**Hand-over after the server customer's visit**

The customer builds low rack servers. It needs a plug-in RAID controller card that joins eight SAS or SATA drives, because its main board has no ports for them. It will take 50,000 a year.

**Fits**
- PCIe low-profile slot, x8 edge, half length: board within 167.65 × 68.9 mm. Parts reach at most 14.47 mm above it and 2.67 mm below.
- Two four-lane SFF-8087 cables, arriving from the end away from the server's rear wall. They get tugged: allow 25 N each.
- Its stocked backup module: 10 × 20 contacts at 1.27 mm, and an M3 standoff 18.5 mm from their centre.
- A 2 × 8 activity-lamp lead at 2.54 mm pitch, and two three-wire backplane leads at 2.5 mm.
- Some buyers will add a 40 mm fan (holes 32 mm apart) over the controller chip and give up the next slot.

**The chip is fixed**, because the customer's firmware runs on it: 27 mm square, with a raised 22 mm lid 3.1 mm above the board. It gives off 6 W. The lid may reach 105 °C and carry 60 N, fitting included. The repair bench must be able to uncover it with hand tools.

**Use**
- Day and night for five years, in server air of 55 °C at 1 m/s. The air leaves past the card at the rear wall, through openings of 4 mm at most.
- The whole card may draw 12 W.
- Servers ship with the card fitted: 30 g knocks, and at most 100 g of card.
- Technicians pull it out by its rear end. Allow 50 N.

**Money and shop**
- Everything except electronics and bought connectors should cost no more than 6 dollars a card.
- We make computer cards and their hardware. We have no cold-forging press, and final assembly is a short hand line with about two minutes a card.

**Design reasoning**

## What the slot and the chip leave open

The standard fixes the board's outline, its edge, the rear plate's fit and the two screw positions that join plate to board. The chip's place, its cooling, the cable ports and the thread for those screws are still open. This work covers the mechanical side. Memory, converters and small parts belong to the circuit layout, within the same height limits.

The load cases are:

- **Heat:** 6 W from the chip into 55 °C air, so the lid may rise 50 K.
- **Exhaust:** 12 W at a 15 K rise needs 12 / (1.08 × 1005 × 15) = 0.74 l/s.
- **Removal:** 50 N on the rear plate.
- **Cables:** 25 N on each port.
- **Knocks:** 30 g on whatever rests on the chip.

## Where things sit along 167 mm

The chip's centre is 61.3 mm from the bracket end, beside the edge fingers, which keeps the PCIe lanes short. The lamp and backplane headers stand along the top edge near the bracket. The backup socket follows the chip, then the ports at the far end.

| Port layout | Size | Verdict |
|---|---|---|
| Facing up | Receptacle and shell are 19.7 mm long, so 19.7 mm high | Over 14.47 mm |
| Stacked, facing the end | 2 × 8.6 = 17.2 mm high | Over 14.47 mm |
| Side by side, facing the end | 8.6 mm high, 42.4 mm across the feet | Chosen; the board is 56.15 mm wide there |

## Getting 6 W out under a 14.47 mm ceiling

I assume 20 W/m²K for air at 1 m/s.

| Cooler | Working | Verdict |
|---|---|---|
| Flat plate, 39.4 × 50.4 mm | 6 / (0.0020 × 20) = 150 K | Far too hot |
| Sink with a standing fan | 13.5 mm plus the fan | Takes the next slot, and its bearings must last five years |
| Sink with 208 round pins | 6 / (0.0085 × 20) = 35 K | Chosen |

The pins are 1.15 mm across at 2.3 mm pitch, so the normal air gap equals a pin. They stand 8.7 mm above a 2.5 mm base and give 208 × π × 1.15 × 8.7 = 65 cm². The base and posts add about 20 cm². The sink's top is 13.5 mm above the board.

Copper would conduct better, but 5.8 cm³ of it weighs 52 g against 15 g in aluminium. The card would then pass 100 g.

**How to make the pins.** Our drop forge fills no pin under 1.5 mm. Die casting would need steel 8.7 mm deep in 1.15 mm gaps. Our tooling stands about 6.7 mm there, so the pins would lose 2 mm and the rise would grow to 43 K, too near 50 K for an assumed air figure. Milling 208 pins from solid, with a cutter under 1.15 mm, is too slow for the cost aim. I choose precision casting from a wax pattern, in a solid plaster flask under vacuum, because a dipped shell won't dry between the pins. Only the underside, its pocket and four post holes are machined.

The posts stand 32 mm apart, with 2.3 mm pilot holes for M2.5 thread-forming screws, so the optional fan needs no bracket.

## Holding the sink without holes beside 676 balls

| Fixing | Why it wins or loses |
|---|---|
| Adhesive | The repair bench can't uncover the chip cleanly |
| Screws and springs through the board | Holes block tracks on all twelve layers, just where they leave the chip; more hand work |
| Steel clip under the package | Its hooks would end 0.2 mm from live solder balls |
| Nylon clip under the package | Chosen: insulating, and pressed on in one move |

The chip's lid stands 0.8 mm deep in a pocket under the sink, with 0.15 mm of play a side. This centres the sink and stops it sliding.

The clip's four hooks catch 0.5 mm under the package, in the 0.45 mm gap above the board. Free, their tips are 26 mm apart. The sink's waist widens downwards from 25.6 to 27.2 mm, so it spreads each side by 0.6 mm as the clip goes down and carries the hooks past the 27 mm package. A small blade levers a skirt off again.

Four spring fingers press on the base. Drawn free, they reach 0.8 mm below its top face. I estimate 23 N when new and 7 N after hot creep. A 30 g knock on the sink is 0.0155 × 30 × 9.81 = 4.6 N. If the sink does lift, two rails stop it after 0.5 mm, before the lid can leave its pocket.

A phase-change film, 20 × 20 × 0.1 mm at 4 W/mK, fills the joint. It costs 6 × 0.0001 / (4 × 0.0004) = 0.4 K.

## A rear plate that is also the handle

The bracket is one stamping, 0.91 mm thick, a stock gauge near the standard's 0.86. Two ears fold under the board, with their screws 53.9 mm apart. A single ear would let the plate twist on its screw. With 25 N per ear, bending at the root is 25 × 8.5 / (0.91 × 7.6² / 6) = 24 MPa, which is low for mild steel. The hand pulls above the ears and the slot grips further along the card, so the pull also twists and tilts it; this is to be tested.

A nut under an ear would reach 0.91 + 2.4 = 3.3 mm below the board, past the 2.67 mm limit. The ears are tapped instead. A 1 mm drawn collar makes 1.91 mm of thread, nearly four turns; the bare sheet has less than two. An M3 × 4 screw ends 2.43 mm below the board, and a 5 mm one would break the limit. The 4 mm screw's own length tolerance of 0.24 mm uses up the margin, and a thin board would take it past, so the order must cap its length.

Thirty-five holes of 3 mm give 247 mm², so the exhaust passes at 3.0 m/s. The webs between them are at least 1.17 mm, wider than the sheet is thick, so the punches don't tear them.

## Ports that survive a tug

The SFF-8087 receptacle is bought. Its shell, which guides and latches the plug, is stamped here from 0.3 mm brass. Six feet solder to the face and four legs go through the board, so the pull doesn't rest on surface pads alone.

The weakest section of the walls is a 3.4 mm neck behind each side window: 12.5 N × 5.55 mm / (0.3 × 3.4² / 6) = 120 MPa. Half-hard brass yields at more than twice that.

## Pieces and processes at 50,000 a year

| Piece | Material | Process | What it asks of the shape |
|---|---|---|---|
| Board | FR4, 12 layers, 1.57 mm | Etch, press, drill, rout, bevel | 0.5 mm router corners; break-off points recessed 0.6 mm |
| Bracket | DC01 steel, nickel | Progressive die, tap, tumble, plate | Reliefs beside the folds |
| Heat sink | A356 aluminium, black e-coat | Wax casting, milling, drilling | Pins all one way; 1.5° draft on the base edge |
| Sink clip | PA6-GF30 V0 | Moulding | Windows over the hooks, so no slides |
| SAS shell, 2 | C260 brass, nickel, tinned feet and legs | Progressive die, tumble, plate | One thickness, folded from the roof |

The processor, film, screws and all connector housings and contacts are bought. These include an upright six-way flat-cable connector. The slide-free clip mould, the lightly machined casting and the strip-fed stampings all serve the cost aim.

## From bare board to packed card

1. Solder the processor, connectors and shells.
2. Stick the film into the sink's pocket and set the sink on the lid.
3. Press the clip down until it snaps.
4. Slide the bracket's ears under the board and drive two screws from above.

## Check against the brief

| Target | Verdict |
|---|---|
| 167.65 × 68.9 mm, x8 edge | Met: outline and key follow the standard |
| 14.47 mm above, 2.67 mm below | Above, met for the pieces shown on the board: 13.5 mm at the sink. Below, open until the screw's length is capped: 2.43 mm nominal, 2.67 mm with the longest screw. The rear plate, 18.42 mm wide by the standard, stands higher; circuit parts to be held to both limits |
| Two SFF-8087 cables at the far end | Met: two ports side by side open that way, 1.55 mm inside the board's edge |
| 25 N cable tug | 120 MPa in the shell; solder joints to be tested |
| Backup module, lamp and backplane leads | Met: pitches as given, standoff hole 18.5 mm from the socket's centre |
| Optional 40 mm fan | Mounting met: posts 32 mm apart; its supply is left to the circuit layout |
| Lid under 105 °C | About 90 °C by estimate; to be tested |
| 60 N on the lid | About 40 N while fitting, by estimate; to be tested |
| Chip uncovered with hand tools | To be tested |
| Openings of 4 mm at most | Met: 3 mm vents |
| 12 W | 10 W budget; to be tested |
| 100 g | About 80 g for the pieces shown, which leaves 20 g for the circuit parts and the board's copper; their weight to be worked out from the layout before release, and the finished card to be weighed |
| 50 N pull | 24 MPa in the ears from the straight pull; twist and tilt to be tested |
| 30 g knocks, five years | To be tested |
| 6 dollars | Not costed; counting the board as electronics, the other pieces we make, the film and the screws must be priced before release |
| Two minutes of hand assembly | To be tested; one snap and two screws |

Weak spots:

- The clip loses most of its force to creep. The film needs little pressure once it has melted and wetted both faces. The 7 N left must be confirmed hot; if it nears the knock's 4.6 N, the fingers must be thicker.
- The thin, untapered pins must prove that the wax releases and the metal fills. If a trial casting fails, they need taper or a larger diameter.
- A356 conducts less than pure aluminium, at a cost of about 1 K by estimate.

design.py (build123d, millimetres) builds the pieces and their assembly, and ends with product, the parts list, where each made piece names the folder of its shop programs. Its other words: joins: how the copies of a body hold; flexible: thin and springy; order: each copy with the way it comes from, and how far; stands: false if it is held, hung or bolted down; mounted: what a wall, door or bench holds; part_of: the larger machine; yearly: how many are made in a year; spec: the ratings, loads, sizes and flows of such a product; tools: tool points with their payload.

FILE: design.py
from math import radians, tan

from build123d import *


# Board: x runs from its top edge to the fingers, y from the bracket to the drive ports
BOARD_L, BOARD_W, BOARD_T = 167.65, 68.9, 1.57  # PCIe CEM low profile, half length
BODY_W, TAB_W = 56.15, 64.4  # PCIe CEM
EAR_TAB_L = 15  # PCIe CEM
GUARD_TAB = (33.35, 41.35)  # PCIe CEM: keeps the card out of a PCI slot
FINGER_TAB = (45, 96.3)  # PCIe CEM x8
KEY_Y, KEY_W, KEY_DEPTH = 57.15, 1.9, 8.4  # PCIe CEM
LEAD_IN, BEVEL_ANGLE, BEVEL_L = 0.5, 20, 1.1  # PCIe CEM
ROUTER_R = 0.5
BREAK_OFFS = [(BODY_W, 126, 10), (BODY_W, 149, 10), (TAB_W, 37.35, 4.5)]  # x, y, length
BREAK_OFF_DEPTH = 0.6
SCREWS = [(6.3, 7.5), (60.2, 7.5)]  # PCIe CEM low profile, 53.9 apart
MODULE_HOLE = (13, 133.9)
MOUNT_HOLE_D = 3.2
SCREW_D, SCREW_L = 3, 4  # the tip stays within PCIe's 2.67 under the board

# Bracket: x runs from the flange's underside to the tongue, z from its lower edge
BRACKET_L, BRACKET_W, TONGUE_W = 79.2, 18.42, 10.19  # PCIe CEM low profile
BRACKET_T, BRACKET_R = 0.91, 0.6  # the standard's 0.86 is no stock gauge
BRACKET_AT = (1, -1.9, -1.4)  # from the board's corner
SHOULDER_X, CORNER_R = 67.3, 1.3
FLANGE_L, FLANGE_SHIFT = 11.4, 3.17
SLOT_W, SLOT_Y, SLOT_Z = 4.42, 6.35, 17.6  # PCIe CEM: for the 6-32 or M3 chassis screw
DIMPLE_D, DIMPLE_H, DIMPLE_Y, DIMPLE_Z = 2.2, 0.7, 7.4, 6.6
VENT_D, VENT_X, VENT_PITCH_X, VENT_PITCH_Z, VENT_COLUMNS = 3, 12.5, 3.6, 4.2, 14
LIP_DEPTH, UPPER_LIP_X = 3.5, 6.5
RELIEF_W, RELIEF_DEPTH = 1.6, 2.5
EAR_W, EAR_L, COLLAR_H = 7.6, 13.2, 1
EARS = [x - BRACKET_AT[0] for x, _ in SCREWS]
EAR_HOLE_Y, EAR_DROP = SCREWS[0][1] - BRACKET_AT[1], -BRACKET_AT[2] - BRACKET_T
LOWER_LIP = (EARS[0] + EAR_W / 2 + RELIEF_W, EARS[1] - EAR_W / 2 - RELIEF_W)
UPPER_LIP = (UPPER_LIP_X, LOWER_LIP[1])
NECK = (BRACKET_W - TONGUE_W) / 2
VENTS = [(VENT_X + i * VENT_PITCH_X, BRACKET_W / 2 + j * VENT_PITCH_Z)
         for i in range(VENT_COLUMNS) for j in ((-0.5, 0.5) if i % 2 else (-1, 0, 1))]

# Processor, pad, sink and clip: about the processor's middle, heights from the board's face
CHIP_AT = (34.7, 61.3)
CHIP, BALL_FIELD, BALL_H, FLANGE_Z = 27, 25.6, 0.45, 2.15  # the 0.6 balls as reflowed
LID, LID_R, CHIP_H = 22, 3.5, 3.1
PAD, PAD_T = 20, 0.1
POCKET_PLAY, POCKET_DEPTH = 0.15, 0.9  # the lid stands in it and keeps the sink in place
SINK_Z = CHIP_H + PAD_T - POCKET_DEPTH
SINK_W, SINK_L, SINK_H, BASE_T, BASE_R, BASE_EDGE_R, BASE_DRAFT = 39.4, 50.4, 11.2, 2.5, 1.5, 0.3, 1.5
WAIST_L, WAIST_R = 27.5, 0.8
WAIST_W, WAIST_RAMP = 27.2, 18  # its sloped sides spread the clip's hooks
PIN_PITCH, BANK_Y = 2.3, 16.8
PIN_D = PIN_PITCH / 2  # a pin is as wide as the air gap beside it
POST_D, POST_SPAN = 3.8, 32  # 40 mm fan: holes 32 apart
POST_HOLE_D, POST_HOLE_DEPTH = 2.3, 7  # pilot for an M2.5 thread-forming screw
BANK_ROWS = [(1, 2, 3, 4, 5), (0, 1, 2, 3, 4, 5, 6, 8), range(9), range(9)]  # columns each side, inner row first
FIELD_COLUMNS, FIELD_ROWS = (0, 1, 2.5, 3.5, 4.5), 10
PINS = sorted({(sx * c * PIN_PITCH, sy * (BANK_Y + i * PIN_PITCH))
               for i, row in enumerate(BANK_ROWS) for c in row for sx in (-1, 1) for sy in (-1, 1)}
              | {(sx * c * PIN_PITCH, (i - (FIELD_ROWS - 1) / 2) * PIN_PITCH)
                 for i in range(FIELD_ROWS) for c in FIELD_COLUMNS for sx in (-1, 1)})
CLIP_W, CLIP_L, CLIP_H, CLIP_R, CLIP_EDGE_R, CLIP_DRAFT = 29.7, 27, 9.2, 2, 0.5, 0.5
OPENING_W, OPENING_L, DECK_T, RAIL_H, SKIRT_T = 23, 23, 2.1, 3.9, 1
SKIRT_X, DECK_Z = CLIP_W / 2 - SKIRT_T, CLIP_H - DECK_T
WINDOW_W, WINDOW_L, WINDOW_PITCH = 1.3, 6, 10
SHUT_OFF = 3  # the lean of faces where the mould's halves meet
HOOK_T, HOOK_BITE, HOOK_PLAY, HOOK_CHAMFER = 0.25, 0.5, 0.1, 0.1
HOOK_Z = BALL_H - HOOK_T
FINGER_X, FINGER_W = (FIELD_COLUMNS[1] + FIELD_COLUMNS[2]) / 2 * PIN_PITCH, 1.8
FINGER_TIP, FINGER_END, FINGER_FOOT, FINGER_R, FINGER_PRELOAD = 1.1, 0.9, 1, 1.2, 0.8

# Drive ports, SFF-8087: y from the receptacle's rear face, and for the shell's details from the shell's rear edge; heights from the board's face
PORTS = [(11.8, 146.4), (33.7, 146.4)]
SAS_W, SAS_L, SAS_H, SAS_PITCH, SAS_WAYS = 17.4, 9, 5.6, 0.8, 18
ROW_SHIFT = SAS_PITCH / 4  # SFF-8087: the upper row lies so far toward pin 1, at +x, and the lower row as far from it
PADDLE_W, PADDLE_T, PADDLE_Z, PADDLE_DEPTH = 15.8, 1.2, 3, 5  # SFF-8087 paddle slot
PEG_D, PEG_HOLE_D, PEG_SPAN, PEG_Y = 1.4, 1.55, 16, 5  # SFF-8087 locating pegs
SHELL_Y, SHELL_W, SHELL_L, SHELL_H, SHELL_T = 9.7, 18.1, 9.8, 8.4, 0.3
SHELL_R, TAB_R = 0.4, 0.3  # inside the walls' bends; inside those of the key tabs and feet
GUIDE_W, GUIDE_FLAT, GUIDE_RUN, GUIDE_ANGLE, GUIDE_LIP = 9.8, 0.4, 2.6, 30, 1.6
GUIDE_RELIEF_W, GUIDE_RELIEF_L = 0.6, 1.2
KEY_TAB_X, KEY_TAB_W, KEY_TAB_H, KEY_TAB_OUT = 6.2, 3.2, 2, 0.2
KEY_RELIEF_W, KEY_RELIEF_L = 0.3, 0.7
LATCH_X, LATCH_Y, LATCH_W, LATCH_L = 2.7, 8.3, 2, 1
RIB_L, RIB_W, RIB_H, RIB_Y = 7, 0.6, 0.2, 6.5
SIDE_WINDOW_Y, SIDE_WINDOW_Z, SIDE_LEAF_Y, SIDE_SLIT = (6, 8.3), (2.7, 5.2), 3.4, 0.5
ARM_L, ARM_Z = 7.5, (3, 5.2)
FOOT_Y, FOOT_PITCH, FOOT_W, FOOT_OUT, FOOT_RISE = 5.4, 3.4, 1.4, 1.2, 0.7
LEG_W, LEG_L, LEG_HOLE_D = 0.7, 2.2, 1
FEET = [FOOT_Y + k * FOOT_PITCH for k in (-1, 0, 1)]
LEGS = [FOOT_Y + k * FOOT_PITCH for k in (-0.5, 0.5)]

# Other connectors
SOCKET_AT = (13, 115.4)
SOCKET_W, SOCKET_L, SOCKET_H, SOCKET_PITCH, SOCKET_ROWS, SOCKET_WAYS = 13.6, 30.4, 4.4, 1.27, 5, 20
SOCKET_KEY_W, SOCKET_NOTCH_SPAN = 4.5, 8.4
HEADER_PITCH, HEADER_PIN, HEADER_H, HEADER_TAIL, HEADER_HOLE_D = 2.54, 0.64, 8.5, 3, 1  # 0.1 inch headers
ACTIVITY_AT, ACTIVITY_WAYS, ACTIVITY_LIFT = (5.6, 24.4), 8, 1
JUMPERS = [((3.1, 49), 0), ((6.8, 49), 0), ((4.5, 54.2), 90)]  # place, angle
I2C_AT = [(6.3, 38), (6.3, 43.6)]  # the middle pins
I2C_W, I2C_FRONT, I2C_BACK, I2C_H, I2C_PITCH, I2C_PIN_H = 9.9, 3.1, 1.8, 5.9, 2.5, 5.2  # Molex Mini-SPOX 5267
I2C_WALL, I2C_CHAMFER, I2C_STEP = 0.6, 1.2, 0.7
I2C_FLOOR = 1.5
I2C_RIB_W, I2C_RIB_T, I2C_KEYWAY_L, I2C_KEYWAY_T, I2C_NOTCH_H = 1.2, 0.6, 1.6, 0.7, 1.4
FLEX_AT, FLEX_W, FLEX_L, FLEX_H, FLEX_WAYS, FLEX_PITCH = (4.3, 81.6), 3.5, 9.6, 4.5, 6, 1
SLIDER_L, SLIDER_T, LATCH_ARM_W, LATCH_ARM_T, LATCH_ARM_L = 12, 1.3, 1.5, 0.6, 3.8

LOW = (Align.CENTER, Align.CENTER, Align.MIN)


def bent_strip(plane, corners, thickness, radius):
    """The section of a strip that is bent at the corners of its middle line."""
    with BuildSketch(plane) as section:
        with BuildLine() as middle:
            FilletPolyline(*corners, radius=radius + thickness / 2)
        make_face(middle.wire().offset_2d(thickness / 2, side=Side.LEFT, closed=True).edges())
        make_face(middle.wire().offset_2d(thickness / 2, side=Side.RIGHT, closed=True).edges())
    return section.sketch


def board_outline():
    with BuildSketch() as outline:
        Polygon((0, 0), (TAB_W, 0), (TAB_W, EAR_TAB_L), (BODY_W, EAR_TAB_L), (BODY_W, GUARD_TAB[0]),
                (TAB_W, GUARD_TAB[0]), (TAB_W, FINGER_TAB[0]), (BOARD_W, FINGER_TAB[0]), (BOARD_W, FINGER_TAB[1]),
                (BODY_W, FINGER_TAB[1]), (BODY_W, BOARD_L), (0, BOARD_L), align=None)
        fillet([v for v in outline.vertices() if abs(v.X - BODY_W) < 0.01 and v.Y < BOARD_L - 1], ROUTER_R)
        with Locations((BOARD_W, KEY_Y)):
            SlotOverall(2 * KEY_DEPTH, KEY_W, mode=Mode.SUBTRACT)
        with Locations((BOARD_W, (GUARD_TAB[1] + FINGER_TAB[0]) / 2)):
            SlotOverall(2 * (BOARD_W - BODY_W), FINGER_TAB[0] - GUARD_TAB[1], mode=Mode.SUBTRACT)
        chamfer(outline.vertices().group_by(Axis.X)[-1], LEAD_IN)
        for x, y, length in BREAK_OFFS:
            with Locations((x + ROUTER_R, y)):
                SlotOverall(length, 2 * (BREAK_OFF_DEPTH + ROUTER_R), rotation=90, mode=Mode.SUBTRACT)
    return outline.sketch


def make_board():
    with BuildPart() as board:
        extrude(board_outline(), BOARD_T, dir=(0, 0, 1))
        with BuildSketch():
            with Locations(*SCREWS, MODULE_HOLE):
                Circle(MOUNT_HOLE_D / 2)
            with Locations(ACTIVITY_AT), GridLocations(HEADER_PITCH, HEADER_PITCH, 2, ACTIVITY_WAYS):
                Circle(HEADER_HOLE_D / 2)
            with Locations(*[Location(at, angle) for at, angle in JUMPERS]), GridLocations(0, HEADER_PITCH, 1, 2):
                Circle(HEADER_HOLE_D / 2)
            with Locations(*I2C_AT), GridLocations(I2C_PITCH, 0, 3, 1):
                Circle(HEADER_HOLE_D / 2)
            with Locations(*[(x, y + PEG_Y) for x, y in PORTS]), GridLocations(PEG_SPAN, 0, 2, 1):
                Circle(PEG_HOLE_D / 2)
            with Locations(*[(x, y + SHELL_Y + leg) for x, y in PORTS for leg in LEGS]), GridLocations(SHELL_W - SHELL_T, 0, 2, 1):
                Circle(LEG_HOLE_D / 2)
        extrude(amount=BOARD_T, mode=Mode.SUBTRACT)
        drop = BEVEL_L * tan(radians(BEVEL_ANGLE))
        with BuildSketch(Plane.XZ):
            Polygon((BOARD_W - BEVEL_L, 0), (BOARD_W, 0), (BOARD_W, drop), align=None)
            Polygon((BOARD_W - BEVEL_L, BOARD_T), (BOARD_W, BOARD_T - drop), (BOARD_W, BOARD_T), align=None)
        extrude(amount=-BOARD_L, mode=Mode.SUBTRACT)
    return board.part


def make_bracket():
    t, w, r = BRACKET_T, BRACKET_W, BRACKET_R
    reliefs = [(x, 0) for x in (LOWER_LIP[0] - RELIEF_W / 2, LOWER_LIP[1] + RELIEF_W / 2, EARS[1] + (EAR_W + RELIEF_W) / 2)]
    reliefs += [(UPPER_LIP[0] - RELIEF_W / 2, w), (UPPER_LIP[1] + RELIEF_W / 2, w)]
    ear_x, plate_x = EARS[0] - EAR_W / 2, EARS[1] + EAR_W / 2
    with BuildPart() as bracket:
        with BuildSketch(Plane.XZ) as plate:
            Polygon((r, FLANGE_SHIFT), (ear_x, FLANGE_SHIFT), (ear_x, RELIEF_DEPTH), (plate_x, RELIEF_DEPTH), (plate_x, 0),
                    (SHOULDER_X, 0), (SHOULDER_X + NECK, NECK), (BRACKET_L, NECK), (BRACKET_L, w - NECK),
                    (SHOULDER_X + NECK, w - NECK), (SHOULDER_X, w), (UPPER_LIP[1], w), (UPPER_LIP[1], w - RELIEF_DEPTH),
                    (UPPER_LIP[0], w - RELIEF_DEPTH), (UPPER_LIP[0], w), (r, w), align=None)
            fillet(plate.vertices().filter_by_position(Axis.X, SHOULDER_X, BRACKET_L), CORNER_R)
            with Locations(*VENTS):
                Circle(VENT_D / 2, mode=Mode.SUBTRACT)
        extrude(amount=-t)
        # Two stiffening lips and two ears fold toward the board
        folds = [(*LOWER_LIP, RELIEF_DEPTH, t / 2, LIP_DEPTH), (*UPPER_LIP, w - RELIEF_DEPTH, w - t / 2, LIP_DEPTH)]
        folds += [(x - EAR_W / 2, x + EAR_W / 2, RELIEF_DEPTH, EAR_DROP + t / 2, EAR_L) for x in EARS]
        for x0, x1, root, level, reach in folds:
            extrude(bent_strip(Plane.YZ.offset(x0), [(t / 2, root), (t / 2, level), (reach, level)], t, r), x1 - x0, dir=(1, 0, 0))
            fillet(bracket.edges(Select.LAST).filter_by(Axis.Z).group_by(Axis.Y)[-1], CORNER_R)
        with BuildSketch(Plane.XZ), Locations(*reliefs):
            SlotOverall(2 * RELIEF_DEPTH, RELIEF_W, rotation=90)
        extrude(amount=-t, mode=Mode.SUBTRACT)
        with Locations(*[(x, EAR_HOLE_Y, EAR_DROP - COLLAR_H) for x in EARS]):
            Cylinder((SCREW_D + t) / 2, COLLAR_H, align=LOW)
            Cylinder(SCREW_D / 2, COLLAR_H + t, align=LOW, mode=Mode.SUBTRACT)
        # The flange folds outward and takes the chassis screw
        extrude(bent_strip(Plane.XY.offset(FLANGE_SHIFT), [(r + t / 2, t / 2), (-t / 2, t / 2), (-t / 2, -r - t / 2)], t, r),
                w - FLANGE_SHIFT, dir=(0, 0, 1))
        with BuildSketch(Plane.YZ) as flange:
            with Locations((-r, FLANGE_SHIFT)):
                Rectangle(FLANGE_L - r, w, align=(Align.MAX, Align.MIN))
            fillet(flange.vertices().group_by(Axis.X)[0] + flange.vertices().group_by(Axis.Y)[-1], CORNER_R)
            with Locations((-SLOT_Y, SLOT_Z + w / 2)):
                SlotCenterToCenter(w, SLOT_W, rotation=90, mode=Mode.SUBTRACT)
        extrude(amount=-t)
        for x, mode in ((0, Mode.ADD), (-t, Mode.SUBTRACT)):
            with Locations(Plane.YZ.offset(x)), Locations((-DIMPLE_Y, DIMPLE_Z)):
                Cone(DIMPLE_D / 2 + DIMPLE_H, DIMPLE_D / 2, DIMPLE_H, align=LOW, mode=mode)
    return bracket.part


def make_screw():
    with BuildPart() as screw:  # ISO 7045 M3
        Cylinder(2.8, 2.4, align=LOW)
        fillet(screw.edges().sort_by(Axis.Z)[-1], 1.3)
        with BuildSketch(Plane.XY.offset(2.4)):
            Rectangle(3, 0.7)
            Rectangle(0.7, 3)
        extrude(amount=-1.4, mode=Mode.SUBTRACT)
        with Locations((0, 0, -SCREW_L)):
            Cylinder(SCREW_D / 2, SCREW_L, align=LOW)
    return screw.part


def make_processor():
    with BuildPart() as chip:
        Box(BALL_FIELD, BALL_FIELD, BALL_H, align=LOW)
        with Locations((0, 0, BALL_H)):
            Box(CHIP, CHIP, FLANGE_Z - BALL_H, align=LOW)  # the substrate, and the lid's flange on it
        with BuildSketch(Plane.XY.offset(FLANGE_Z)):
            RectangleRounded(LID, LID, LID_R)
        extrude(amount=CHIP_H - FLANGE_Z)
    return chip.part


def make_thermal_pad():
    with BuildPart() as pad:
        with BuildSketch():
            RectangleRounded(PAD, PAD, LID_R)
        extrude(amount=PAD_T)
    return pad.part


def sink_casting(stock=0):
    """The heat sink as cast, with so much stock on its underside."""
    with BuildPart() as casting:
        with BuildSketch(Plane.XY.offset(-stock)):
            Rectangle(SINK_W, SINK_L)
            with GridLocations(SINK_W, 0, 2, 1):
                Rectangle(SINK_W - WAIST_W, WAIST_L, mode=Mode.SUBTRACT)
        extrude(amount=BASE_T + stock)
        draft(casting.faces().filter_by(Axis.X).filter_by_position(Axis.Y, -1, 1), Plane.XY, WAIST_RAMP)
        draft(casting.faces().filter_by(Axis.X) + casting.faces().filter_by(Axis.Y), Plane.XY, BASE_DRAFT)
        corners = (casting.edges() - casting.edges().filter_by(Plane.XY)).sort_by(lambda edge: abs(edge.center().X))
        fillet(corners[:4], WAIST_R)
        fillet(corners[4:], BASE_R)
        fillet(casting.edges().group_by(Axis.Z)[-1], BASE_EDGE_R)
        with Locations(*PINS):
            Cylinder(PIN_D / 2, SINK_H, align=LOW)
        with GridLocations(POST_SPAN, POST_SPAN, 2, 2):
            Cylinder(POST_D / 2, SINK_H, align=LOW)
    return casting.part


def make_heat_sink():
    with BuildPart() as sink:
        add(sink_casting())
        with BuildSketch():
            RectangleRounded(LID + 2 * POCKET_PLAY, LID + 2 * POCKET_PLAY, LID_R + POCKET_PLAY)
        extrude(amount=POCKET_DEPTH, mode=Mode.SUBTRACT)
        with Locations((0, 0, SINK_H)), GridLocations(POST_SPAN, POST_SPAN, 2, 2):
            Hole(POST_HOLE_D / 2, POST_HOLE_DEPTH)
    return sink.part


def finger_profile():
    """One spring finger of the clip, as (y, z): back from root to tip, then belly from tip to root."""
    foot = SINK_Z + BASE_T - FINGER_PRELOAD
    return [(OPENING_L / 2, CLIP_H), (FINGER_END, foot + FINGER_TIP), (FINGER_END, foot),
            (FINGER_END + FINGER_FOOT, foot), (OPENING_L / 2, DECK_Z)]


def hook_profile():
    """The inner face of a skirt under a window, as (x, z): down past the sink, in to the substrate's edge, and along the hook's top."""
    lean = (DECK_Z - SINK_Z) * tan(radians(CLIP_DRAFT))
    return [(SKIRT_X, DECK_Z), (SKIRT_X - lean, SINK_Z), (CHIP / 2 + HOOK_PLAY, BALL_H), (CHIP / 2 - HOOK_BITE, BALL_H)]


def under_windows(profile):
    """A prism of this (x, z) profile under each of the clip's four windows, with ends that lean in."""
    with BuildPart() as prism:
        with BuildSketch(Plane.XZ):
            Polygon(*profile, align=None)
        extrude(amount=WINDOW_L / 2, both=True)
        draft(prism.faces().filter_by(Axis.Y), Plane.XY.offset(DECK_Z), -SHUT_OFF)
        mirror(about=Plane.YZ)
    return [at * prism.part for at in GridLocations(0, WINDOW_PITCH, 1, 2)]

def make_sink_clip():
    parting, rail_y = Plane.XY.offset(DECK_Z), (CLIP_L + OPENING_L) / 4
    wall, tip = SKIRT_X + SKIRT_T / 2, CHIP / 2 - HOOK_BITE
    hooks = under_windows([(wall, HOOK_Z), (wall, DECK_Z), *hook_profile(), (tip, HOOK_Z + HOOK_CHAMFER), (tip + HOOK_CHAMFER, HOOK_Z)])
    with BuildPart() as clip:
        with BuildSketch(parting):
            RectangleRounded(CLIP_W, CLIP_L, CLIP_R)
            Rectangle(OPENING_W, OPENING_L, mode=Mode.SUBTRACT)
            with GridLocations(2 * SKIRT_X - WINDOW_W, WINDOW_PITCH, 2, 2):
                Rectangle(WINDOW_W, WINDOW_L, mode=Mode.SUBTRACT)
        extrude(amount=DECK_T)
        draft(clip.faces() - clip.faces().filter_by(Axis.Z), parting, CLIP_DRAFT)
        fillet(clip.faces().sort_by(Axis.Z)[-1].outer_wire().edges(), CLIP_EDGE_R)
        # Two skirts hang from the frame, and two end rails that stop the sink from lifting
        with BuildSketch(parting), GridLocations(0, 2 * rail_y, 1, 2):
            Rectangle(CLIP_W - 2 * CLIP_R, (CLIP_L - OPENING_L) / 2)
        extrude(amount=DECK_T - RAIL_H, taper=CLIP_DRAFT)
        with BuildSketch(parting):
            RectangleRounded(CLIP_W, CLIP_L, CLIP_R)
            Rectangle(2 * SKIRT_X, CLIP_L, mode=Mode.SUBTRACT)
        extrude(amount=HOOK_Z - DECK_Z, taper=CLIP_DRAFT)
        # A blunt hook under each window slides down the sink's waist and catches beneath the processor's substrate
        add(hooks)
        # Four fingers, drawn free, press the sink's base down with about 23 N
        with BuildPart(mode=Mode.PRIVATE) as fingers:
            with BuildSketch(Plane.YZ) as finger:
                Polygon((OPENING_L / 2 + 0.2, DECK_Z - 1.5), (rail_y, CLIP_H), *finger_profile(), align=None)
                fillet(finger.vertices().sort_by_distance(finger_profile()[-1])[0], FINGER_R)
            extrude(amount=FINGER_W / 2, both=True)
            draft(fingers.faces().filter_by(Axis.X), parting, CLIP_DRAFT)
            mirror(about=Plane.XZ)
        with GridLocations(2 * FINGER_X, 0, 2, 1):
            add(fingers.part)
    return clip.part


def side_window(end):
    """The opening in a shell's wall, as (y, z): it runs round a leaf, and its lower slit runs forward to the end."""
    (y0, y1), (z0, z1) = SIDE_WINDOW_Y, SIDE_WINDOW_Z
    low, high = z0 + SIDE_SLIT, z1 - SIDE_SLIT
    return [(end, z0), (end, low), (y1, low), (y1, z1), (SIDE_LEAF_Y, z1), (SIDE_LEAF_Y, high), (y0, high), (y0, low),
            (SIDE_LEAF_Y, low), (SIDE_LEAF_Y, z0)]


def make_sas_shell():
    t, r = SHELL_T, SHELL_R
    roof, side = SHELL_H - t / 2, (SHELL_W - t) / 2
    with BuildPart() as shell:
        extrude(bent_strip(Plane.XZ, [(-side, FOOT_RISE), (-side, roof), (side, roof), (side, FOOT_RISE)], t, r),
                SHELL_L, dir=(0, 1, 0))
        # Three solder feet and two legs on each side
        for way in (-1, 1):
            for y in FEET:
                foot = [(way * side, FOOT_RISE), (way * side, t / 2), (way * (SHELL_W / 2 + FOOT_OUT), t / 2)]
                extrude(bent_strip(Plane.XZ.offset(-y), foot, t, TAB_R), FOOT_W / 2, both=True)
        with Locations(*[(0, y, -LEG_L) for y in LEGS]), GridLocations(2 * side, 0, 2, 1):
            Box(t, LEG_W, LEG_L + FOOT_RISE, align=LOW)
        # Each wall has a window, and an arm that reaches back along the receptacle
        with BuildSketch(Plane.YZ):
            Polygon(*side_window(SHELL_L), align=None)
        extrude(amount=SHELL_W / 2, both=True, mode=Mode.SUBTRACT)
        with Locations((0, -ARM_L / 2, ARM_Z[0])), GridLocations(2 * side, 0, 2, 1):
            Box(t, ARM_L, ARM_Z[1] - ARM_Z[0], align=LOW)
        # Latch windows, reliefs beside the guide tongue, and notches in which the key tabs fold
        with BuildSketch(Plane.XY.offset(SHELL_H)):
            with Locations((-LATCH_X, LATCH_Y), (LATCH_X, LATCH_Y)):
                Rectangle(LATCH_W, LATCH_L)
            with GridLocations(GUIDE_W + GUIDE_RELIEF_W, 0, 2, 1):
                SlotOverall(2 * GUIDE_RELIEF_L, GUIDE_RELIEF_W, rotation=90)
            with Locations((-KEY_TAB_X, SHELL_L), (KEY_TAB_X, SHELL_L)):
                Rectangle(KEY_TAB_W + 2 * KEY_RELIEF_W, 2 * KEY_RELIEF_L)
        extrude(amount=-t, mode=Mode.SUBTRACT)
        for z, mode in ((SHELL_H, Mode.ADD), (SHELL_H - t, Mode.SUBTRACT)):
            with BuildSketch(Plane.XY.offset(z)), Locations((0, RIB_Y)):
                Rectangle(RIB_L + 2 * RIB_H, RIB_W + 2 * RIB_H)
            extrude(amount=RIB_H, taper=45, mode=mode)
        # The guide tongue steps down over the receptacle; two tabs at the mouth key the plug
        knee, low = -GUIDE_FLAT - GUIDE_RUN, roof - GUIDE_RUN * tan(radians(GUIDE_ANGLE))
        guide = [(0, roof), (-GUIDE_FLAT, roof), (knee, low), (knee - GUIDE_LIP, low)]
        extrude(bent_strip(Plane.YZ, guide, t, r), GUIDE_W / 2, both=True)
        brow = SHELL_L + KEY_TAB_OUT - t / 2
        for x in (-KEY_TAB_X, KEY_TAB_X):
            tab = [(SHELL_L - KEY_RELIEF_L, roof), (brow, roof), (brow, SHELL_H - KEY_TAB_H)]
            extrude(bent_strip(Plane.YZ.offset(x), tab, t, TAB_R), KEY_TAB_W / 2, both=True)
            fillet(shell.edges(Select.LAST).filter_by(Axis.Y).group_by(Axis.Z)[0], TAB_R)
    return shell.part


def make_sas_receptacle():
    with BuildPart() as body:
        with Locations((0, SAS_L / 2)):
            Box(SAS_W, SAS_L, SAS_H, align=LOW)
        with Locations((0, SAS_L - PADDLE_DEPTH / 2, PADDLE_Z)):
            Box(PADDLE_W, PADDLE_DEPTH, PADDLE_T, mode=Mode.SUBTRACT)
        Box(SAS_WAYS * SAS_PITCH, 1, SAS_H - 1, align=LOW, mode=Mode.SUBTRACT)
        with Locations((0, 0, 1)), GridLocations(SAS_W, 0, 2, 1):
            Box(1.6, 2 * (SAS_L - PADDLE_DEPTH), SAS_H - 2, align=LOW, mode=Mode.SUBTRACT)
        with Locations((0, PEG_Y, -BOARD_T)), GridLocations(PEG_SPAN, 0, 2, 1):
            Cylinder(PEG_D / 2, BOARD_T, align=LOW)
    return body.part


def make_sas_contacts():
    """The upper row, which runs down the receptacle's back to its solder tails."""
    with BuildPart() as contacts:
        with BuildSketch(Plane.YZ):
            Polygon((0.5, 0), (0.5, SAS_H - 1.2), (-0.1, SAS_H - 1.2), (-0.4, SAS_H - 1.6), (-0.4, 0.6), (-0.8, 0.3),
                    (-1.8, 0.3), (-1.8, 0), align=None)
        blade = extrude(amount=0.15, both=True, mode=Mode.PRIVATE)
        with Locations((ROW_SHIFT, 0)), GridLocations(SAS_PITCH, 0, SAS_WAYS, 1):
            add(blade)
        with Locations((ROW_SHIFT, 0.45, SAS_H - 1.4)):
            Box((SAS_WAYS - 1) * SAS_PITCH, 0.1, 0.2)
    return contacts.part


def make_module_socket():
    with BuildPart() as socket:
        Box(SOCKET_W, SOCKET_L, SOCKET_H, align=LOW)
        with Locations((0, 0, SOCKET_H)):
            with GridLocations(2 * SOCKET_PITCH, 0, SOCKET_ROWS, 1):
                Box(SOCKET_PITCH, (SOCKET_WAYS + 1) * SOCKET_PITCH, 3, mode=Mode.SUBTRACT)
            with GridLocations(0, SOCKET_L, 1, 2):
                Box(SOCKET_KEY_W, 1.2, 2 * SOCKET_H, mode=Mode.SUBTRACT)  # keyways
            with GridLocations(SOCKET_NOTCH_SPAN, SOCKET_L, 2, 2):
                Box(2, 4, 1, mode=Mode.SUBTRACT)
    return socket.part


def make_module_contacts():
    with BuildPart() as contacts:
        with Locations((0, 0, SOCKET_H - 1.5)):
            Box(0.3, SOCKET_WAYS * SOCKET_PITCH, 0.2, align=LOW)
            with GridLocations(0, SOCKET_PITCH, 1, SOCKET_WAYS):
                Box(1, 0.6, 1.5, align=LOW)
    return contacts.part


def make_header(rows, ways, lift=0):
    with BuildPart() as header:
        with BuildSketch(Plane.XY.offset(lift)), GridLocations(0, HEADER_PITCH, 1, ways):
            RectangleRounded(rows * HEADER_PITCH, HEADER_PITCH, 0.5)
        extrude(amount=HEADER_PITCH)
        if lift:
            Box(HEADER_PIN, ways * HEADER_PITCH, lift, align=LOW)  # the rib that it stands on
        with Locations((0, 0, lift)), GridLocations(HEADER_PITCH, HEADER_PITCH, rows, ways):
            Box(HEADER_PIN, HEADER_PIN, HEADER_PITCH, align=LOW, mode=Mode.SUBTRACT)
    return header.part


def make_header_pin(height):
    with BuildPart() as pin:
        with Locations((0, 0, -HEADER_TAIL)):
            Box(HEADER_PIN, HEADER_PIN, height + HEADER_TAIL, align=LOW)
        chamfer(pin.edges().filter_by(Plane.XY), 0.2)
    return pin.part


def make_i2c_header():
    rib_x = I2C_W / 2 - I2C_CHAMFER - I2C_RIB_W / 2
    with BuildPart() as header:
        with BuildSketch() as plan:
            with Locations((0, -I2C_FRONT)):
                Rectangle(I2C_W, I2C_FRONT + I2C_BACK, align=(Align.CENTER, Align.MIN))
            chamfer(plan.vertices().group_by(Axis.Y)[0], I2C_CHAMFER)
            with GridLocations(I2C_W, 0, 2, 1):
                Rectangle(2 * I2C_KEYWAY_T, I2C_KEYWAY_L, mode=Mode.SUBTRACT)
            with Locations((0, -I2C_FRONT)), GridLocations(rib_x, 0, 2, 1):
                Rectangle(rib_x - I2C_RIB_W, 2 * I2C_RIB_T, mode=Mode.SUBTRACT)  # leaves three ribs
        extrude(amount=I2C_H)
        with BuildSketch(Plane.XY.offset(I2C_FLOOR)):
            with Locations((0, I2C_BACK - I2C_WALL)):
                Rectangle(I2C_W - 2 * (I2C_KEYWAY_T + I2C_WALL), I2C_FRONT + I2C_BACK - I2C_RIB_T - 2 * I2C_WALL, align=(Align.CENTER, Align.MAX))
        extrude(amount=I2C_H, mode=Mode.SUBTRACT)
        # The end walls are notched over their keyways, and the front wall steps down between its outer ribs
        with Locations((0, 0, I2C_H - I2C_NOTCH_H)):
            Box(I2C_W, I2C_KEYWAY_L, I2C_H, align=LOW, mode=Mode.SUBTRACT)
        with Locations((0, -I2C_FRONT / 2, I2C_H - I2C_STEP)):
            Box(2 * rib_x - I2C_RIB_W, I2C_FRONT, I2C_H, align=LOW, mode=Mode.SUBTRACT)
        with GridLocations(I2C_PITCH, 0, 3, 1):
            Box(HEADER_PIN, HEADER_PIN, I2C_H, align=LOW, mode=Mode.SUBTRACT)
    return header.part


def make_flex_socket():
    with BuildPart() as socket:
        Box(FLEX_W, FLEX_L, FLEX_H, align=LOW)
        with GridLocations(0, FLEX_L, 1, 2):
            Box(LATCH_ARM_W + 0.1, 2 * LATCH_ARM_T, FLEX_H, align=LOW, mode=Mode.SUBTRACT)
        with Locations((0.6, 0, 1.5)):
            Box(0.4, (FLEX_WAYS + 1) * FLEX_PITCH, FLEX_H, align=LOW, mode=Mode.SUBTRACT)  # for a 0.3 flat cable
        with Locations((FLEX_W / 2, 0)), GridLocations(0, FLEX_PITCH, 1, FLEX_WAYS):
            Box(2, 0.3, 0.25, align=LOW)
            with Locations((-0.4, 0, FLEX_H)):
                Box(0.8, 0.6, SLIDER_T / 2, align=LOW)
    return socket.part


def make_flex_slider():
    with BuildPart() as slider:
        with BuildSketch():
            RectangleRounded(FLEX_W + 0.2, SLIDER_L, 0.4)
            with Locations((FLEX_W / 2, 0)):
                Rectangle(2.7, (FLEX_WAYS + 1.4) * FLEX_PITCH, mode=Mode.SUBTRACT)
        extrude(amount=SLIDER_T)
        with BuildSketch(), GridLocations(0, FLEX_L - LATCH_ARM_T, 1, 2):
            Rectangle(LATCH_ARM_W, LATCH_ARM_T)
        extrude(amount=-LATCH_ARM_L)
    return slider.part


BOARD = Location((0, 0, SCREW_L - BOARD_T))
FACE = BOARD * Pos(0, 0, BOARD_T)

if __name__ == "__main__":
    chip_at = FACE * Pos(CHIP_AT)
    ports = [FACE * Pos(at) for at in PORTS]
    jumpers = [FACE * Location(at, angle) for at, angle in JUMPERS]
    screw, shell, receptacle, contacts = make_screw(), make_sas_shell(), make_sas_receptacle(), make_sas_contacts()
    comb, jumper, i2c = make_module_contacts(), make_header(1, 2), make_i2c_header()
    pin, long_pin, short_pin = make_header_pin(HEADER_H), make_header_pin(HEADER_H + ACTIVITY_LIFT), make_header_pin(I2C_PIN_H)
    assembly = Compound(children=[
        BOARD * make_board(),  # Board-1
        BOARD * Pos(BRACKET_AT) * make_bracket(),  # Bracket-1
        *[FACE * Pos(at) * screw for at in SCREWS],  # Bracket screw
        chip_at * make_processor(),  # Processor-1
        chip_at * Pos(0, 0, CHIP_H) * make_thermal_pad(),  # Thermal pad-1
        chip_at * Pos(0, 0, SINK_Z) * make_heat_sink(),  # Heat sink-1
        chip_at * make_sink_clip(),  # Sink clip-1
        *[at * Pos(0, SHELL_Y) * shell for at in ports],  # SAS shell
        *[at * receptacle for at in ports],  # SAS receptacle
        *[at * contacts for at in ports],  # SAS contacts
        FACE * Pos(SOCKET_AT) * make_module_socket(),  # Module socket-1
        *[FACE * Pos(SOCKET_AT) * row * comb for row in GridLocations(2 * SOCKET_PITCH, 0, SOCKET_ROWS, 1)],  # Module contacts
        FACE * Pos(ACTIVITY_AT) * make_header(2, ACTIVITY_WAYS, ACTIVITY_LIFT),  # Activity header-1
        *[FACE * Pos(ACTIVITY_AT) * way * long_pin for way in GridLocations(HEADER_PITCH, HEADER_PITCH, 2, ACTIVITY_WAYS)],  # Activity pin
        *[at * jumper for at in jumpers],  # Two-way header
        *[at * way * pin for at in jumpers for way in GridLocations(0, HEADER_PITCH, 1, 2)],  # Two-way pin
        *[FACE * Pos(at) * i2c for at in I2C_AT],  # I2C header
        *[FACE * Pos(at) * way * short_pin for at in I2C_AT for way in GridLocations(I2C_PITCH, 0, 3, 1)],  # I2C pin
        FACE * Pos(FLEX_AT) * make_flex_socket(),  # Flex socket-1
        FACE * Pos(*FLEX_AT, FLEX_H) * make_flex_slider(),  # Flex slider-1
    ])


def copies(piece, count):
    return [f"{piece}-{k + 1}" for k in range(count)]


def unit(name, *parts):
    """The pieces of one bought connector, each as (piece, material, finish)."""
    return {piece: {"bought": name, "material": material, "finish": finish} for piece, material, finish in parts}


CONNECTORS = [*copies("SAS receptacle", 2), "Module socket-1", "Activity header-1", *copies("Two-way header", 3),
              *copies("I2C header", 2), "Flex socket-1"]
LEADS = [*copies("SAS contacts", 2), *copies("Activity pin", 2 * ACTIVITY_WAYS), *copies("Two-way pin", 6), *copies("I2C pin", 6)]
INSERTS = [*LEADS, *copies("Module contacts", SOCKET_ROWS), "Flex slider-1"]
UP = [0, 0, 1]

product = {
    "name": "Low-profile PCIe x8 SAS RAID controller card",
    "yearly": 50000,
    "pieces": {
        "Board": {"folder": "board", "material": "FR4", "finish": "#1d5c3a plastic"},  # green solder mask, gold fingers
        "Bracket": {"folder": "bracket", "material": "steel DC01", "finish": "nickel",
                    "threads": [{"male": False, "d": SCREW_D, "pitch": 0.5, "from": [x, EAR_HOLE_Y, EAR_DROP + BRACKET_T],
                                 "to": [x, EAR_HOLE_Y, EAR_DROP - COLLAR_H]} for x in EARS]},
        "Heat sink": {"folder": "heat_sink", "material": "aluminium A356", "finish": "black paint"},
        "Sink clip": {"folder": "sink_clip", "material": "PA6-GF30 V0", "finish": "#2f5fb0 plastic", "flexible": True},
        "SAS shell": {"folder": "sas_shell", "material": "brass C260", "finish": "nickel"},
        "Bracket screw": {"bought": f"ISO7045 M{SCREW_D}x{SCREW_L}"},  # with a locking patch on the thread
        "Thermal pad": {"bought": f"phase-change thermal pad {PAD} x {PAD} x {PAD_T}, 4 W/mK", "finish": "grey rubber", "grams": 0.1},
        "Processor": {"bought": "RAID-on-chip processor BGA-676 27 x 27, 1.0 V 6 W", "finish": "dark grey plastic", "grams": 4},
        **unit("mini-SAS receptacle SFF-8087, 36 contacts", ("SAS receptacle", "LCP", "black plastic"), ("SAS contacts", "phosphor bronze", "tin")),
        **unit("mezzanine socket 10 x 20, 1.27 pitch", ("Module socket", "LCP", "black plastic"), ("Module contacts", "phosphor bronze", "gold")),
        **unit("pin header 2 x 8, 2.54 pitch", ("Activity header", "PBT", "black plastic"), ("Activity pin", "brass", "gold")),
        **unit("pin header 1 x 2, 2.54 pitch", ("Two-way header", "PBT", "black plastic"), ("Two-way pin", "brass", "gold")),
        **unit("shrouded header 1 x 3, 2.5 pitch", ("I2C header", "PA6", "#efe6da plastic"), ("I2C pin", "brass", "tin")),
        **unit("upright flat-cable connector, 6 ways, 1.0 pitch", ("Flex socket", "LCP", "#eee8d0 plastic"), ("Flex slider", "PPS", "#d9b99b plastic")),
    },
    "joins": [
        *[[copy, "Board-1", "solder"] for copy in ["Processor-1", *LEADS, *copies("SAS shell", 2)]],
        *[[copy, "Board-1", "solder"] for copy in CONNECTORS],  # a housing hangs on its soldered contacts
        ["Thermal pad-1", "Heat sink-1", "glue"],  # the pad clings by its own tack
        ["Sink clip-1", "Processor-1", "snap"],
    ],
    "order": [
        {"put": ["Board-1"]},
        {"put": ["Processor-1"], "from": UP, "travel": 20},
        {"put": CONNECTORS + INSERTS, "from": UP, "travel": 20},
        {"put": copies("SAS shell", 2), "from": UP, "travel": 20},
        {"group": "cooler", "steps": [{"put": ["Heat sink-1"]}, {"put": ["Thermal pad-1"], "from": [0, 0, -1], "travel": 10}]},
        {"put": ["@cooler"], "from": UP, "travel": 20},
        {"put": ["Sink clip-1"], "from": UP, "travel": 20},
        {"put": ["Bracket-1"], "from": [0, -1, 0], "travel": 25},
        {"put": copies("Bracket screw", 2), "from": UP, "travel": 20},
    ],
    "stands": False,
    "mounted": ["Bracket-1"],
    "part_of": "server",
    "spec": {
        "mates": [["Board-1", "PCIe card"], ["Bracket-1", "PCIe bracket"]],
        "swap": {"pull": [-1, 0, 0], "grip": "Bracket-1", "tools": True},
        "air": {"in": [0, 1, 0], "watts": 10, "rise": 15, "m_s": 1, "inlet": 55},
        "volts": 12, "watts": 10, "grams": 80,
    },
}
